An engine builder needs a flywheel for a small four-cylinder diesel car engine. Bolted to the rear of the crankshaft, it must smooth the firing strokes, carry a dry clutch, take the starter's drive and show the engine controller the crank angle. It runs in a closed bell housing among clutch dust, and garages must be able to change the clutch. It comes with its crankshaft and clutch-cover bolts.

The maker is an iron foundry with a machining line. Its moulds part on one flat plane only.

| Item | Target or limit |
|---|---|
| Volume | 200,000 a year |
| Mass, with bolts | at most 10.5 kg |
| Moment of inertia | at least 0.09 kg m² |
| Speed | 5,000 rpm; no burst at 12,000 rpm |
| Balance | grade G6.3 at 5,000 rpm |
| Torque | engine 240 N m; no slip on the crankshaft at 720 N m |
| Temperature | -40 to 150 °C |
| Crankshaft | 47 mm spigot, 8 mm high, on a 100 mm face; seven M9 x 1 threads on a 65 mm circle, six spaces of 52° and one of 48°, open to the crankcase |
| Clutch cover | 3 mm flange, 37 mm from the crankshaft face; six M7 bolts and three 6 mm dowels on 240 mm; straps hang 5 mm below the flange in the three spaces without dowels; 5 kN clamp |
| Clutch disc | lining 215/145 mm, seated 15 mm below the flange; damper 110 mm across stands 4 mm past the lining |
| Starter | 11-tooth pinion, module 2, 20°, shift 0.4, for 140 teeth at 154.3 mm centres; enters from the engine side, stops 15 mm from the crankshaft face; 2,000 N at stall |
| Crank sensor | pole at 143 mm radius, 21.5 to 26.5 mm from the crankshaft face; 58 teeth on a 6° pitch and a two-tooth gap, 122.7° clockwise from the narrow bolt space, seen from the clutch |
| Seal housing | stands 4 mm past the crankshaft face, 150 to 205 mm across |

## Design

**What the neighbours leave open**

The crankshaft, clutch, starter and sensor fix most of the outline. The cover's flange sits 37 mm from the crankshaft face and the lining 15 mm below the flange, so the wheel is a pot with a raised rim. What remains is the section behind the friction face, the material, the way the starter and sensor teeth are made, and the balancing.

Three loads matter: 720 N m at the crankshaft joint, 2,000 N on a starter tooth, and the wheel's own pull at 12,000 rpm. The last one chooses the material.

**One casting or a plate with a spacer**

A flat plate with a 15 mm spacer ring bolted on would be easy to turn. It adds a joint between lining and cover, and any error in that joint shifts the clutch spring's working point. I cast rim and plate in one and turn the friction face and the rim's top in one chucking. The flat face runs from 144 mm to 221.6 mm across, inside its 1.2 mm corner radius, and so covers the 215/145 mm lining.

**Where the iron goes**

Behind the friction face the plate is 13 mm thick, with a 9 mm deep recess in its back. Filling that recess would add about 1.3 kg (π × (108² − 72²) × 9 mm³ × 7.1 g/cm³), take the wheel past 10.5 kg and hit the seal housing. The iron outside 112 mm radius, with the starter ring, does most of the work: about 5.7 kg at 127 mm gives 0.09 kg m², and the plate adds about 0.02.

Near the centre the damper sets the shape. The web steps down until it lies 5.4 mm under the friction face at 110 mm across, 1.4 mm clear of the damper. The bolt seat is sunk 12 mm below the friction face; with 6 mm heads this leaves 2 mm. The hub under the heads is 10 mm thick.

**Holding together at 12,000 rpm**

A free rim at 137 mm radius sees ρω²r² = 7,100 × 1,257² × 0.137² = 210 MPa. Grey iron of 300 MPa would carry that if the rim were smooth. It is not: it has threads, dowel holes, strap pockets and sensor gaps. At the bolt circle the same sum gives 160 MPa, and a round hole triples it to about 480 MPa. Grey iron has no stretch to even this out.

I choose pearlitic ductile iron, GJS-600-3: 370 MPa yield, 600 MPa tensile, 3% elongation. It yields locally at the notches and passes the load on. I estimate under 1% strain at the worst notch, which a spin test must confirm.

**The crankshaft joint**

The bore centres the wheel and friction carries the torque, so the 9.5 mm holes can clear the bolts. At 55 N m each M9 x 1 bolt pulls 55/(0.2 × 0.009) = 30.6 kN. Seven give 7 × 30.6 kN × 0.15 × 32.5 mm = 1,040 N m. Stress in the thread is 30.6 kN/51 mm² = 600 MPa, so the bolts are class 10.9. A dry patch on the thread locks them and seals the holes against crankcase oil.

**Starter teeth: cut in the wheel or on a ring**

Teeth cut in the casting would save a piece. But each wheel would then be hobbed singly, and teeth worn by the pinion would scrap the whole wheel. Welding steel to this iron risks cracks. I shrink on a ring of C45 steel, 12 mm wide, against a shoulder on the clutch side, so that the entering pinion knocks it home.

The centres fix the tooth form: 154.3 − (140 + 11) = 3.3 mm, which is a total shift of 1.65, so the ring takes 1.25. Its tips stand at 289 mm. With the load at the tip, root bending is 6 × 2,000 × 4.5/(12 × 4.66²) = 207 MPa.

The bore is 260 mm on a 260.25 mm seat. With both tolerances against it the fit is still 0.198 mm tight. On a rigid wheel that gives about 12 MPa and 1,560 N m at a friction of 0.12. Half of that, for the give of the casting, still exceeds the starter's 2,000 N × 0.1425 m = 285 N m. At 150 °C the steel outgrows the iron by only about 0.02 mm.

Between ring and sensor teeth is an 8 mm wide neck, 272 mm across. The pinion's tips reach in to 140.5 mm radius, so they clear the neck by 4.5 mm, and the pinion stops 5 mm short of the sensor teeth.

**Sensor teeth from the mould**

A pressed sensor ring would be one more piece to set at the right angle to the bolt holes. I cast the gaps in the clutch-side half of the mould, with 1.5° of draft, and turn the rest of the teeth, to 284 mm over the tips. That leaves 1 mm to the pole.

**Rim, pockets and dowels**

Three cast pockets, 6.5 mm deep, clear the straps. A channel from each runs out through the rim and vents the pot. It is 8.8 mm deep and cuts into the sensor teeth, but 8.2 mm of whole tooth is left below it, and the sensor's pole looks there.

The cover bolts are M7 x 18. After washer, flange, countersink and tip about 12.5 mm of full thread holds, 1.8 diameters. The dowels are pressed in, 0.005 to 0.021 mm tight, and stand 7 mm proud.

**Balancing a wheel that is lopsided by design**

The two missing sensor teeth make the opposite side heavy, at about 3°, close to the dowel at 10°. A cast pad on the engine side, at 52°, swings the heavy side to about 27°, into free rim between that dowel and the next bolt. A full drilling, 10 mm across and 12 mm deep, takes out 7.0 g at 124 mm, or 870 g mm. Each wheel gets its own drillings; those shown suit a true casting.

The crankshaft bolts go in later, at the engine. Their uneven spacing leaves 0.08 of one bolt's pull, or 0.08 × 24 g × 32.5 mm = 62 g mm, toward the narrow space. A wheel balanced alone to 100 g mm could then reach 162 g mm, and G6.3 allows 113. The pull has the same size and angle on every wheel, so I have the balancing machine set to add it: the 100 g mm limit covers wheel and bolts together.

**Making it at 200,000 a year**

The body is sand cast with a flat parting level with the web's lowest step. The bolt seat lies beyond that plane and is turned from solid, about 0.3 kg of chips. Bore, crankshaft face and ring seat are cut in the first chucking, friction face and rim in the second. The hub is drilled in a jig; the rim is drilled, reamed and tapped.

The ring starts as flat bar, rolled and butt welded, because a ring cut from plate wastes its middle. It is turned, hobbed, pointed, induction hardened and ground in the bore. The crankshaft bolts are cold headed and thread rolled. Cover bolts, washers and dowels are bought.

**Order of assembly**

Heat the ring to 200 °C and drop it on from the engine side. It grows 260 × 11.5×10⁻⁶ × 180 = 0.54 mm, which leaves over 0.2 mm of play even at the tightest fit. Press in the dowels, then spin, drill and re-check the wheel, and oil it. At the engine, wipe the oil off its faces and tighten the crankshaft bolts to 55 N m. The cover bolts, with their washers, are run in by hand and come out again when the clutch goes on.

**Check against the brief**

- Volume: line rates are to be tested.
- Mass: met, 9.4 kg against 10.5 kg.
- Inertia: met, about 0.11 kg m² against 0.09 kg m².
- Crankshaft joint: met for the engine's 240 N m. For 720 N m it isn't shown: a quarter less bolt pull turns 1,040 into 780 N m, and a friction of 0.12 instead of the assumed 0.15 turns that into about 620 N m. The friction must be measured, and the bolts tightened by angle if it is lower.
- Balance: met on the balancing machine. G6.3 allows 6.3/523.6 × 9,400 = 113 g mm, and a wheel passes at 100 g mm with the crankshaft bolts' pull counted in. On the engine the H7 bore allows 0.0125 mm off centre even on a full 47 mm spigot, another 118 g mm, so the fit must be narrowed and the 100 g mm limit lowered until both together stay within 113 g mm.
- Speed: met at 5,000 rpm, where a hole's edge sees 480 × (5/12)² = 83 MPa against 370 MPa.
- Burst at 12,000 rpm: to be tested on first castings.
- Starter: met on grip. The tightest fit can add 0.302/260 × 210,000 = 244 MPa of hoop tension to the 207 MPa at the tooth root. Normalised C45 yields at about 340 MPa, so the hardening must take in the roots, and their life is to be tested. So is the backlash, about 0.5 mm by estimate.
- Temperature: met for the ring's fit; the bolts' patch is to be tested at 150 °C.
- Clutch, sensor and crankshaft interfaces: met with a new lining. The 5 kN clamp puts 830 N on each cover bolt. The seal housing clears the recess by 5 mm and the pad by 2 mm.
- Clutch change: met, six bolts free the cover from the clutch side.
- Clutch dust: three channels let it out; a running test must show if they need widening.

Weak spots:

- The loosest ring grips only to an estimated 10,000 rpm; 12,000 takes 0.198 × 1.2² = 0.285 mm. Before the burst test the seat must grow, or a stop must hold the ring.
- A damper more than about 5 mm proud will not fit, and wear of the lining on the flywheel's side uses up part of the 1.4 mm left here, as does the cast web's tolerance. The clutch maker must state that wear, and the web be set lower if the gap closes.
- A 12 DP starter pinion will not mesh.
- The hard skin on the starter teeth is only about 0.5 mm deep, so their wear needs testing.

design.py (build123d, millimetres) builds the pieces and their assembly, and ends with product, the parts list, where each made piece names the folder of its shop programs. Its other words: bodies: what moves as one, the first standing still; joins: how the copies of a body hold; joints: a tree, each at 0 in the pose drawn; stops: copies that meet at the end of a range; order: each copy with the way it comes from, and how far; show: about six seconds of the product at work; stands: false if it is held, hung or bolted down; mounted: what a wall, door or bench holds; comes_out: pulls right out; spins: how it spins; part_of: the larger machine; yearly: how many are made in a year; spec: the ratings, loads, sizes and flows of such a product; tolerances: datums, sizes and fits that matter, by piece.

FILE: design.py
"""Pot-type engine flywheel for a 215 mm clutch, with its starter ring gear, dowels and bolts."""
from math import acos, cos, degrees, pi, radians, sin, tan

from build123d import *


# Body: the axis is z, the rim's top is z = 0, the engine lies toward -z. Angles run from +x.
RIM_D, RIM_CHAMFER = 274, 1.5
POT_D, POT_CHAMFER, POT_CORNER = 224, 1.5, 1.2
FRICTION_ID, FRICTION_Z = 144, -15
WEB = [(69.5, -17.5), (62, -18), (60.5, -20), (54, -20.5)]  # radius and z of the two cast steps, clear of the disc's damper
SEAT_D, SEAT_Z, SEAT_CORNER, SEAT_CHAMFER = 102, -27, 3, 3  # under the crankshaft bolts' heads
BORE_D, BORE_CHAMFER = 47, 1  # H7 on the crankshaft's spigot
HUB_D, BACK_ID, BACK_Z = 110, 230, -37  # face for the crankshaft's end, level with the back of the rim
RECESS = [(60, -34.5), (72, -28), (108, -28)]  # cast recess for the rear seal housing
NECK_D, SHOULDER_Z, RING_SEAT_CHAMFER, TURNED_CORNER = 272, -25, 1, 0.8
PARTING_Z, MOULD_TOP_Z, CAST_CORNER, STEP_CORNER = WEB[-1][1], 4, 3, 2

# Crank sensor wheel, 60 less 2 teeth: cast gaps, turned tips
SENSOR_D, SENSOR_ROOT_D, SENSOR_CHAMFER, SENSOR_BACK_Z = 284, 274.5, 2, -17
SENSOR_PLACES, SENSOR_MISSING, REFERENCE_ANGLE = 60, 2, 183.3
GAP_WIDTH, GAP_FLANK, GAP_CORNER, GAP_DRAFT = 4.5, 15, 1.2, 1.5

# Three cast reliefs for the clutch cover's straps, each with a dust channel
RELIEF_ANGLE, RELIEF_DEPTH, RELIEF_DRAFT, RELIEF_CORNER = 60, 6.5, 15, 4.5
RELIEF = [(-22.5, 90), (-22.5, 130, 10), (6, 130, 15), (33, 114, 9), (33, 90)]  # across, outward, radius
CHANNEL_OFFSET, CHANNEL_WIDTH, CHANNEL_R, CHANNEL_BLEND = 3, 17, 8, 3

# Clutch cover: three dowels and six M7 x 1 threads on one circle
COVER_PCD, DOWEL_ANGLE = 240, 10
DOWEL_ANGLES = [DOWEL_ANGLE + 120 * k for k in range(3)]
COVER_ANGLES = [DOWEL_ANGLE + 30 + 60 * k for k in range(6)]
DOWEL_D, DOWEL_PROUD, DOWEL_CHAMFER = 6.008, 7, 1.2  # the middle of 6 m6
DOWEL_LENGTH, DOWEL_LEAD_ANGLE = 18, 15  # the pressed end has the lead-in of ISO 8734
DOWEL_MOUTH_D, DOWEL_MOUTH_DEPTH = 8, 1.5
DOWEL_HOLE_D, DOWEL_HOLE_DEPTH = 5.995, 13  # the middle of 6 M6, a light press fit
COVER_M, COVER_PITCH, COVER_LENGTH, COVER_AF, COVER_HEAD, COVER_TIP = 7, 1, 18, 11, 4.8, 0.6  # DIN 933
COVER_CROWN_D, COVER_DISH_D, COVER_DISH_DEPTH = 10.5, 9, 0.3
COVER_MOUTH_D, COVER_THREAD_DEPTH, COVER_DRILL_DEPTH = 7.6, 20, 23
WASHER_ID, WASHER_D, WASHER_T, WASHER_CHAMFER = 7.4, 14, 1.6, 0.5  # DIN 125 B
COVER_LIFTS = [5, 8, 10, 8, 8, 12]  # run in by hand: the heads stand clear until the cover goes on
COVER_TURNS = [50, 40, 20, 45, 25, 45]

# Crankshaft: seven M9 x 1 bolts; the last space is narrower, so the wheel fits one way only
CRANK_PCD, CRANK_FIRST, CRANK_STEP = 65, -30, 52
CRANK_ANGLES = [CRANK_FIRST + CRANK_STEP * k for k in range(7)]
CRANK_AF, CRANK_HEAD, CRANK_CROWN_D = 17, 6, 15.5
CRANK_M, CRANK_PITCH, CRANK_LENGTH, CRANK_THREAD = 9, 1, 24, 20
CRANK_HOLE_D, CRANK_MOUTH_D, CRANK_NECK_R, CRANK_TIP = 9.5, 10.2, 0.5, 0.8
CRANK_LOCK = {"kind": "dry locking and sealing patch, DIN 267-27", "from": 2 - CRANK_LENGTH, "to": 12 - CRANK_LENGTH}
CRANK_TURNS = [18, 30, 5, 35, 30, 0, 20]

# Balancing: with ring gear and dowels in, each wheel is spun and gets its own drillings, in the free places
# on either side of the dowels. Drawn is a wheel that was cast true.
UNBALANCE_LEFT, BALANCE_DEEPEST = 100, 12  # g mm at most, with the crankshaft bolts' pull added by the balancing machine, grade G6.3 at 5000 rpm; full depth of a drilling
BALANCE_PCD, BALANCE_D, BALANCE_FIRST, BALANCE_STEP = 248, 10, 17, 7.4
BALANCE_DEPTHS = [1.5, BALANCE_DEEPEST, BALANCE_DEEPEST]
BALANCE_ANGLES = [BALANCE_FIRST + BALANCE_STEP * k for k in range(3)]
PAD_R, PAD_ANGLE, PAD_D, PAD_HEIGHT, PAD_DRAFT = 92, 52, 27, 3, 20  # cast weight: centres a true casting's heavy side on one run of free places
DRILL_POINT = 140

# Starter ring gear: z = 0 on its engine side
RING_D, RING_TEETH, RING_MODULE = 289, 140, 2
RING_PRESSURE_ANGLE, RING_SHIFT, RING_BACKLASH = 20, 1.25, 0.3
RING_ROOT_R, RING_ROOT_CORNER = RING_MODULE * (RING_TEETH / 2 + RING_SHIFT - 1.25), 0.6  # as the hob's tip leaves the root
POINTING, POINTING_CLEAR, POINTING_FOOT_R = 1.5, 0.3, 141  # entry chamfer on each tooth's idle flank, its axis off that flank, and its inner end
RING_BORE, RING_CHAMFER, RING_LEAD_IN = 260, 1, 2
RING_WIDTH = SHOULDER_Z - BACK_Z
RING_SEAT_D = RING_BORE + 0.25  # shrink fit that still grips hot and at full speed


def polar(r, angle):
    return r * cos(radians(angle)), r * sin(radians(angle))


def on_circle(d, angles, z=0):
    return [(*polar(d / 2, a), z) for a in angles]


def outline(points):
    """A face through points (u, v), or (u, v, radius) where the corner is round."""
    with BuildSketch() as face:
        Polygon(*[p[:2] for p in points], align=None)
        for u, v, radius in (p for p in points if len(p) == 3):
            fillet(face.vertices().sort_by_distance((u, v, 0))[0], radius)
    return face.sketch


def drill_point(d):
    return d / 2 / tan(radians(DRILL_POINT / 2))


def drilling(d, depth):
    """A blind hole with the drill's point, down from z = 0."""
    with BuildPart() as hole:
        with BuildSketch(Plane.XZ):
            add(outline([(0, 0), (0, -depth - drill_point(d)), (d / 2, -depth), (d / 2, 0)]))
        revolve(axis=Axis.Z)
    return hole.part


def gap_face(root_r, left, right, corner):
    """A tooth gap about +x between two flanks that start on the root circle."""
    with BuildSketch() as gap:
        with BuildLine():
            add([left, right])
            ThreePointArc(left @ 0, (root_r, 0), right @ 0)
            Line(left @ 1, right @ 1)
        make_face()
        fillet(gap.vertices().sort_by(Axis.X)[:2], corner)
    return gap.sketch


def sensor_gap(missing):
    """The sand between two sensor teeth, where so many teeth are left out."""
    root, reach, spread = SENSOR_ROOT_D / 2, 12, missing * 180 / SENSOR_PLACES
    foot = Vector(polar(root, spread + degrees(GAP_WIDTH / 2 / root)))
    flank = Edge.make_line(foot, foot + Vector(polar(reach, spread + GAP_FLANK)))
    with BuildPart() as gap:
        with BuildSketch(Plane.XY.offset(MOULD_TOP_Z).reverse()):
            add(gap_face(root, flank, flank.mirror(Plane.XZ), GAP_CORNER))
        extrude(amount=MOULD_TOP_Z - PARTING_Z, taper=GAP_DRAFT)
    return gap.part


def sensor_gaps():
    pitch, plain = 360 / SENSOR_PLACES, sensor_gap(0)
    return [Rot(0, 0, REFERENCE_ANGLE) * sensor_gap(SENSOR_MISSING),
            *[Rot(0, 0, REFERENCE_ANGLE + pitch * (k + SENSOR_MISSING / 2)) * plain for k in range(1, SENSOR_PLACES - SENSOR_MISSING)]]


def reliefs():
    """The sand of the three strap pockets and their channels."""
    lean, start = tan(radians(RELIEF_DRAFT)), 80
    half = CHANNEL_WIDTH / 2 + MOULD_TOP_Z * lean
    with BuildPart() as relief:
        with BuildSketch(Plane.YX.offset(-MOULD_TOP_Z)):
            add(outline(RELIEF))
            offset(amount=MOULD_TOP_Z * lean, kind=Kind.INTERSECTION)
        extrude(amount=RELIEF_DEPTH + MOULD_TOP_Z, taper=RELIEF_DRAFT)
        fillet(relief.edges().group_by(Axis.Z)[0], RELIEF_CORNER)
        with BuildSketch(Plane.YZ.offset(start)):
            with Locations((CHANNEL_OFFSET, MOULD_TOP_Z)):
                add(outline([(-half, 0), (0, -half / lean, CHANNEL_R), (half, 0)]))
        extrude(amount=SENSOR_D / 2 + 10 - start)
        creases = [e for e in relief.edges(Select.NEW) if e.center().X > start + 20 and e.center().Z < MOULD_TOP_Z - 1]
        fillet(creases, CHANNEL_BLEND)
    return [relief.part.rotate(Axis.Z, RELIEF_ANGLE + 120 * k) for k in range(3)]


def wheel(section):
    """The wheel of that half section with all its cast features; it serves for the body."""
    with BuildPart() as casting:
        with BuildSketch(Plane.XZ):
            add(outline(section))
        revolve(axis=Axis.Z)
        with BuildSketch(Plane(origin=(*polar(PAD_R, PAD_ANGLE), RECESS[-1][1]), z_dir=(0, 0, -1))):
            Circle(PAD_D / 2)
        extrude(amount=PAD_HEIGHT, taper=PAD_DRAFT)
        fillet(casting.edges(Select.LAST).filter_by(GeomType.CIRCLE).sort_by(Axis.Z)[-1], STEP_CORNER)
        add(sensor_gaps(), mode=Mode.SUBTRACT)
        add(reliefs(), mode=Mode.SUBTRACT)
    return casting.part


def hex_head(across_flats, height, crown_d):
    """A hexagon on z = 0, its corners chamfered at 30 degrees."""
    corner = across_flats / 2 / cos(radians(30)) + 0.1
    with BuildPart() as head:
        with BuildSketch():
            RegularPolygon(across_flats / 2, 6, major_radius=False)
        extrude(amount=height)
        with BuildSketch(Plane.XZ):
            add(outline([(0, 0), (corner, 0), (corner, height - (corner - crown_d / 2) * tan(radians(30))),
                         (crown_d / 2, height), (0, height)]))
        revolve(axis=Axis.Z, mode=Mode.INTERSECT)
    return head.part


def make_body():
    bore, seat, pot, rim, tip, ring = (d / 2 for d in (BORE_D, SEAT_D, POT_D, RIM_D, SENSOR_D, RING_SEAT_D))
    engine_side = [
        (bore, BACK_Z + BORE_CHAMFER), (bore + BORE_CHAMFER, BACK_Z), (HUB_D / 2, BACK_Z),
        *[(r, z, CAST_CORNER) for r, z in RECESS], (BACK_ID / 2, BACK_Z),
        (ring - RING_SEAT_CHAMFER, BACK_Z), (ring, BACK_Z + RING_SEAT_CHAMFER), (ring, SHOULDER_Z, TURNED_CORNER),
        (NECK_D / 2, SHOULDER_Z), (NECK_D / 2, SENSOR_BACK_Z, TURNED_CORNER), (tip, SENSOR_BACK_Z)]
    clutch_side = [
        (tip, -RIM_CHAMFER - SENSOR_CHAMFER), (tip - SENSOR_CHAMFER, -RIM_CHAMFER), (rim, -RIM_CHAMFER), (rim - RIM_CHAMFER, 0),
        (pot + POT_CHAMFER, 0), (pot, -POT_CHAMFER), (pot, FRICTION_Z, POT_CORNER), (FRICTION_ID / 2, FRICTION_Z),
        *[(r, z, STEP_CORNER) for r, z in WEB[:-1]], WEB[-1],
        (seat, WEB[-1][1] - SEAT_CHAMFER), (seat, SEAT_Z, SEAT_CORNER), (bore + BORE_CHAMFER, SEAT_Z), (bore, SEAT_Z - BORE_CHAMFER)]
    with BuildPart() as body:
        add(wheel(engine_side + clutch_side))
        with Locations(on_circle(CRANK_PCD, CRANK_ANGLES, SEAT_Z)):
            CounterSinkHole(CRANK_HOLE_D / 2, CRANK_MOUTH_D / 2, counter_sink_angle=90)
        with Locations(on_circle(COVER_PCD, COVER_ANGLES)):
            CounterSinkHole(COVER_M / 2, COVER_MOUTH_D / 2, COVER_THREAD_DEPTH, counter_sink_angle=90)
            add(drilling(COVER_M - COVER_PITCH, COVER_DRILL_DEPTH), mode=Mode.SUBTRACT)
        with Locations(on_circle(COVER_PCD, DOWEL_ANGLES)):
            Hole(DOWEL_MOUTH_D / 2, DOWEL_MOUTH_DEPTH)
            add(drilling(DOWEL_HOLE_D, DOWEL_HOLE_DEPTH), mode=Mode.SUBTRACT)
        for place, depth in zip(on_circle(BALANCE_PCD, BALANCE_ANGLES), BALANCE_DEPTHS):
            with Locations(place):
                add(drilling(BALANCE_D, depth), mode=Mode.SUBTRACT)
    return body.part


def ring_flank(inset=0, foot=RING_ROOT_R):
    """The involute flank on the +y side of a starter gap about +x, from its foot to past the tip; or its parallel, so far into the gap."""
    alpha, tip, points = radians(RING_PRESSURE_ANGLE), RING_D / 2 + 1, []
    at_pitch = (pi / 2 - 2 * RING_SHIFT * tan(alpha) + RING_BACKLASH / RING_MODULE) / RING_TEETH
    for r in (foot, (foot + tip) / 2, tip):
        roll = acos(RING_MODULE * RING_TEETH / 2 * cos(alpha) / r)
        half_gap = at_pitch + tan(roll) - roll - tan(alpha) + alpha
        points.append(Vector(polar(r, degrees(half_gap))) + Vector(polar(inset, degrees(half_gap + roll) - 90)))
    return Edge.make_three_point_arc(*points)


def make_ring_gear():
    bore, tip, flank = RING_BORE / 2, RING_D / 2, ring_flank()
    idle, entry_axis = flank.mirror(Plane.XZ), ring_flank(POINTING_CLEAR, POINTING_FOOT_R).mirror(Plane.XZ)
    gap = gap_face(RING_ROOT_R, flank, idle, RING_ROOT_CORNER)
    with BuildPart() as entry:
        with BuildSketch():
            SlotCenterPoint((entry_axis @ 0 + entry_axis @ 1) / 2, entry_axis @ 1, 2 * (POINTING + POINTING_CLEAR))
        extrude(amount=POINTING + POINTING_CLEAR / 2, taper=45)
    with BuildPart() as ring:
        with BuildSketch(Plane.XZ):
            add(outline([(bore, RING_CHAMFER), (bore + RING_CHAMFER, 0), (tip - RING_LEAD_IN, 0), (tip, RING_LEAD_IN),
                         (tip, RING_WIDTH), (bore + RING_CHAMFER, RING_WIDTH), (bore, RING_WIDTH - RING_CHAMFER)]))
        revolve(axis=Axis.Z)
        with BuildSketch():
            with PolarLocations(0, RING_TEETH, start_angle=180 / RING_TEETH):
                add(gap)
        extrude(amount=RING_WIDTH, mode=Mode.SUBTRACT)
        with PolarLocations(0, RING_TEETH, start_angle=180 / RING_TEETH):
            add(entry.part, mode=Mode.SUBTRACT)
    return ring.part


def make_crank_bolt():
    r = CRANK_M / 2
    with BuildPart() as bolt:
        add(hex_head(CRANK_AF, CRANK_HEAD, CRANK_CROWN_D))
        with BuildSketch(Plane.XZ):
            add(outline([(0, -CRANK_LENGTH), (r - CRANK_TIP, -CRANK_LENGTH), (r, CRANK_TIP - CRANK_LENGTH),
                         (r, 0, CRANK_NECK_R), (r + 1, 0), (0, 1)]))
        revolve(axis=Axis.Z)
    return bolt.part


def make_cover_bolt():
    with BuildPart() as bolt:
        add(hex_head(COVER_AF, COVER_HEAD, COVER_CROWN_D))
        Cylinder(COVER_M / 2, COVER_LENGTH, align=(Align.CENTER, Align.CENTER, Align.MAX))
        chamfer(bolt.edges().sort_by(Axis.Z)[0], COVER_TIP)
        with Locations((0, 0, COVER_HEAD)):
            Hole(COVER_DISH_D / 2, COVER_DISH_DEPTH)
    return bolt.part


def make_washer():
    with BuildPart() as washer:
        with BuildSketch():
            Circle(WASHER_D / 2)
            Circle(WASHER_ID / 2, mode=Mode.SUBTRACT)
        extrude(amount=WASHER_T)
        chamfer(washer.faces().sort_by(Axis.Z)[-1].outer_wire().edges(), WASHER_CHAMFER)
    return washer.part


def make_dowel():
    r = DOWEL_D / 2
    with BuildPart() as dowel:
        with BuildSketch(Plane.XZ):
            add(outline([(0, 0), (r - DOWEL_CHAMFER * tan(radians(DOWEL_LEAD_ANGLE)), 0), (r, DOWEL_CHAMFER),
                         (r, DOWEL_LENGTH - DOWEL_CHAMFER), (r - DOWEL_CHAMFER, DOWEL_LENGTH), (0, DOWEL_LENGTH)]))
        revolve(axis=Axis.Z)
    return dowel.part


AXIS_Z = RING_D / 2
WHEEL = Location((0, 0, AXIS_Z), (90, 0, 0))


def on_wheel(d, angle, z, turn=0):
    return WHEEL * Location((*polar(d / 2, angle), z), turn)


if __name__ == "__main__":
    crank_bolt, cover_bolt, washer, dowel = make_crank_bolt(), make_cover_bolt(), make_washer(), make_dowel()
    assembly = Compound(children=[
        WHEEL * make_body(),  # Body-1
        WHEEL * Pos(0, 0, BACK_Z) * make_ring_gear(),  # Ring gear-1
        *[on_wheel(COVER_PCD, a, DOWEL_PROUD - DOWEL_LENGTH) * dowel for a in DOWEL_ANGLES],  # Dowel
        *[on_wheel(CRANK_PCD, a, SEAT_Z, t) * crank_bolt for a, t in zip(CRANK_ANGLES, CRANK_TURNS)],  # Crank bolt
        *[on_wheel(COVER_PCD, a, 0) * washer for a in COVER_ANGLES],  # Washer
        *[on_wheel(COVER_PCD, a, z, t) * cover_bolt for a, z, t in zip(COVER_ANGLES, COVER_LIFTS, COVER_TURNS)],  # Cover bolt
    ])


def copies(name, angles):
    return [f"{name}-{k + 1}" for k in range(len(angles))]


DOWELS, CRANK_BOLTS = copies("Dowel", DOWEL_ANGLES), copies("Crank bolt", CRANK_ANGLES)
WASHERS, COVER_BOLTS = copies("Washer", COVER_ANGLES), copies("Cover bolt", COVER_ANGLES)
TIGHT = {name: round(360 * (WASHER_T - lift) / COVER_PITCH) for name, lift in zip(COVER_BOLTS, COVER_LIFTS)}  # degrees to the washer
FRONT, REAR, HUB_MIDDLE_Z = [0, -1, 0], [0, 1, 0], (SEAT_Z + BACK_Z) / 2

product = {
    "name": "Engine flywheel",
    "yearly": 200000,
    "part_of": "car engine",
    "stands": False,
    "mounted": ["Body-1", *CRANK_BOLTS],  # on the crankshaft's end, and in its threads
    "pieces": {
        "Body": {"folder": "body", "material": "ductile iron", "finish": "#807a75 cast iron"},  # bare and oiled; pearlitic GJS-600-3, against bursting
        "Ring gear": {"folder": "ring_gear", "material": "steel C45", "finish": "dark grey steel"},
        "Crank bolt": {"folder": "crank_bolt", "material": "bolt steel 23MnB4", "finish": "#767b82 phosphated steel", "thread_lock": CRANK_LOCK},  # class 10.9
        "Cover bolt": {"bought": "DIN 933 hexagon bolt M7x18, class 10.9", "material": "steel", "finish": "zinc steel", "grams": 8,
                       "threads": [{"male": True, "d": COVER_M, "pitch": COVER_PITCH, "from": [0, 0, 0], "to": [0, 0, -COVER_LENGTH]}]},
        "Washer": {"bought": "DIN 125 B washer M7, hardened", "material": "steel", "finish": "zinc steel", "grams": 1.4},
        "Dowel": {"bought": "hardened dowel pin 6 m6 x 18, one end pointed", "material": "steel", "finish": "steel", "grams": 4},
    },
    # the dowels are pressed; the ring's press fit is a shrink fit, made hot (see order)
    "joins": [["Ring gear-1", "Body-1", "press"], *[[name, "Body-1", "press"] for name in DOWELS]],
    "bodies": {"wheel": ["Body-1"], **{f"{name} body": [name] for name in COVER_BOLTS}},
    "joints": [{"name": name, "type": "screw", "on": "wheel", "moves": f"{name} body", "at": on_wheel(COVER_PCD, angle, 0).position, "axis": FRONT,
                "pitch": COVER_PITCH, "range": [TIGHT[name], 360 * (COVER_LENGTH - lift) / COVER_PITCH], "comes_out": True}
               for name, angle, lift in zip(COVER_BOLTS, COVER_ANGLES, COVER_LIFTS)],
    # on the engine the clutch cover's flange lies under the washers, and the bolts stop about 3 mm sooner
    "stops": [{"joint": name, "at": TIGHT[name], "between": [name, washer]} for name, washer in zip(COVER_BOLTS, WASHERS)],
    "spins": {"axis": FRONT, "at": [0, -BACK_Z, AXIS_Z]},
    "order": [
        {"put": ["Body-1"]},
        {"put": ["Ring gear-1"], "from": REAR, "travel": 30, "heated_to": 200},  # C; it drops on with 0.2 of play, pointed side to the starter
        {"put": DOWELS, "from": FRONT, "travel": 25, "then": "balance the wheel: body, op4"},  # the press tool's nose sets their height
        {"put": CRANK_BOLTS, "from": FRONT, "travel": 60},  # at the engine, screwed in to 55 N m
        {"put": WASHERS, "from": FRONT, "travel": 15},
        {"put": COVER_BOLTS, "from": FRONT, "travel": 30},  # run in by hand; the washers are free on the shanks until they are tight
    ],
    "spec": {
        "use": "vehicle", "celsius": [-40, 150], "rpm": 5000, "size": [RING_D, None, RING_D], "grams": 9400, "unbalance_g_mm": UNBALANCE_LEFT,
        "mates": [["Body-1", f"PCD {CRANK_PCD}"], ["Body-1", f"PCD {COVER_PCD}"]],
        "loads": [
            {"on": "Body-1", "newtons": 5000, "way": REAR, "at": [0, -FRICTION_Z, AXIS_Z + 90]},
            {"on": "Body-1", "newtons": 2000, "way": [1, 0, 0], "at": [0, 0, AXIS_Z + COVER_PCD / 2]},
            # the starter's pinion at stall
            {"on": "Ring gear-1", "newtons": 2000, "way": [1, 0, 0], "at": [0, RING_WIDTH / 2 - SHOULDER_Z, RING_D - 2]}],
    },

    "tolerances": {  # the body's datums are the face and the bore that meet the crankshaft
        "Body": {"general": "ISO 2768-mK", "datums": [[CRANK_PCD / 2, 0, BACK_Z], [BORE_D / 2, 0, HUB_MIDDLE_Z]], "features": [
            {"at": [BORE_D / 2, 0, HUB_MIDDLE_Z], "size": "H7", "ra": 1.6},
            {"at": [RING_SEAT_D / 2, 0, BACK_Z + RING_WIDTH / 2], "size": "js7"},
            {"at": [FRICTION_ID / 2 + 20, 0, FRICTION_Z], "place": 0.05, "ra": 1.6},
            {"at": [COVER_PCD / 2, 0, 0], "place": 0.05},
            {"at": [SENSOR_D / 2, 0, SENSOR_BACK_Z / 2], "size": "js10", "position": 0.15},
            *[{"at": at, "d": CRANK_HOLE_D, "position": 0.2} for at in on_circle(CRANK_PCD, CRANK_ANGLES, HUB_MIDDLE_Z)],
            *[{"at": at, "d": DOWEL_HOLE_D, "size": "JS6", "position": 0.1} for at in on_circle(COVER_PCD, DOWEL_ANGLES, -DOWEL_HOLE_DEPTH / 2)]]},
        "Ring gear": {"general": "ISO 2768-mK", "datums": [[RING_BORE / 2 + 5, 0, RING_WIDTH], [RING_BORE / 2, 0, RING_WIDTH / 2]], "features": [
            {"at": [RING_BORE / 2, 0, RING_WIDTH / 2], "size": "JS7", "ra": 1.6}]},
    },
    "show": [{"move": TIGHT, "seconds": 1.5}, {"move": {"spin": 90}, "seconds": 1}, {"move": {"spin": 720}, "seconds": 3.5, "steady": True}],
}
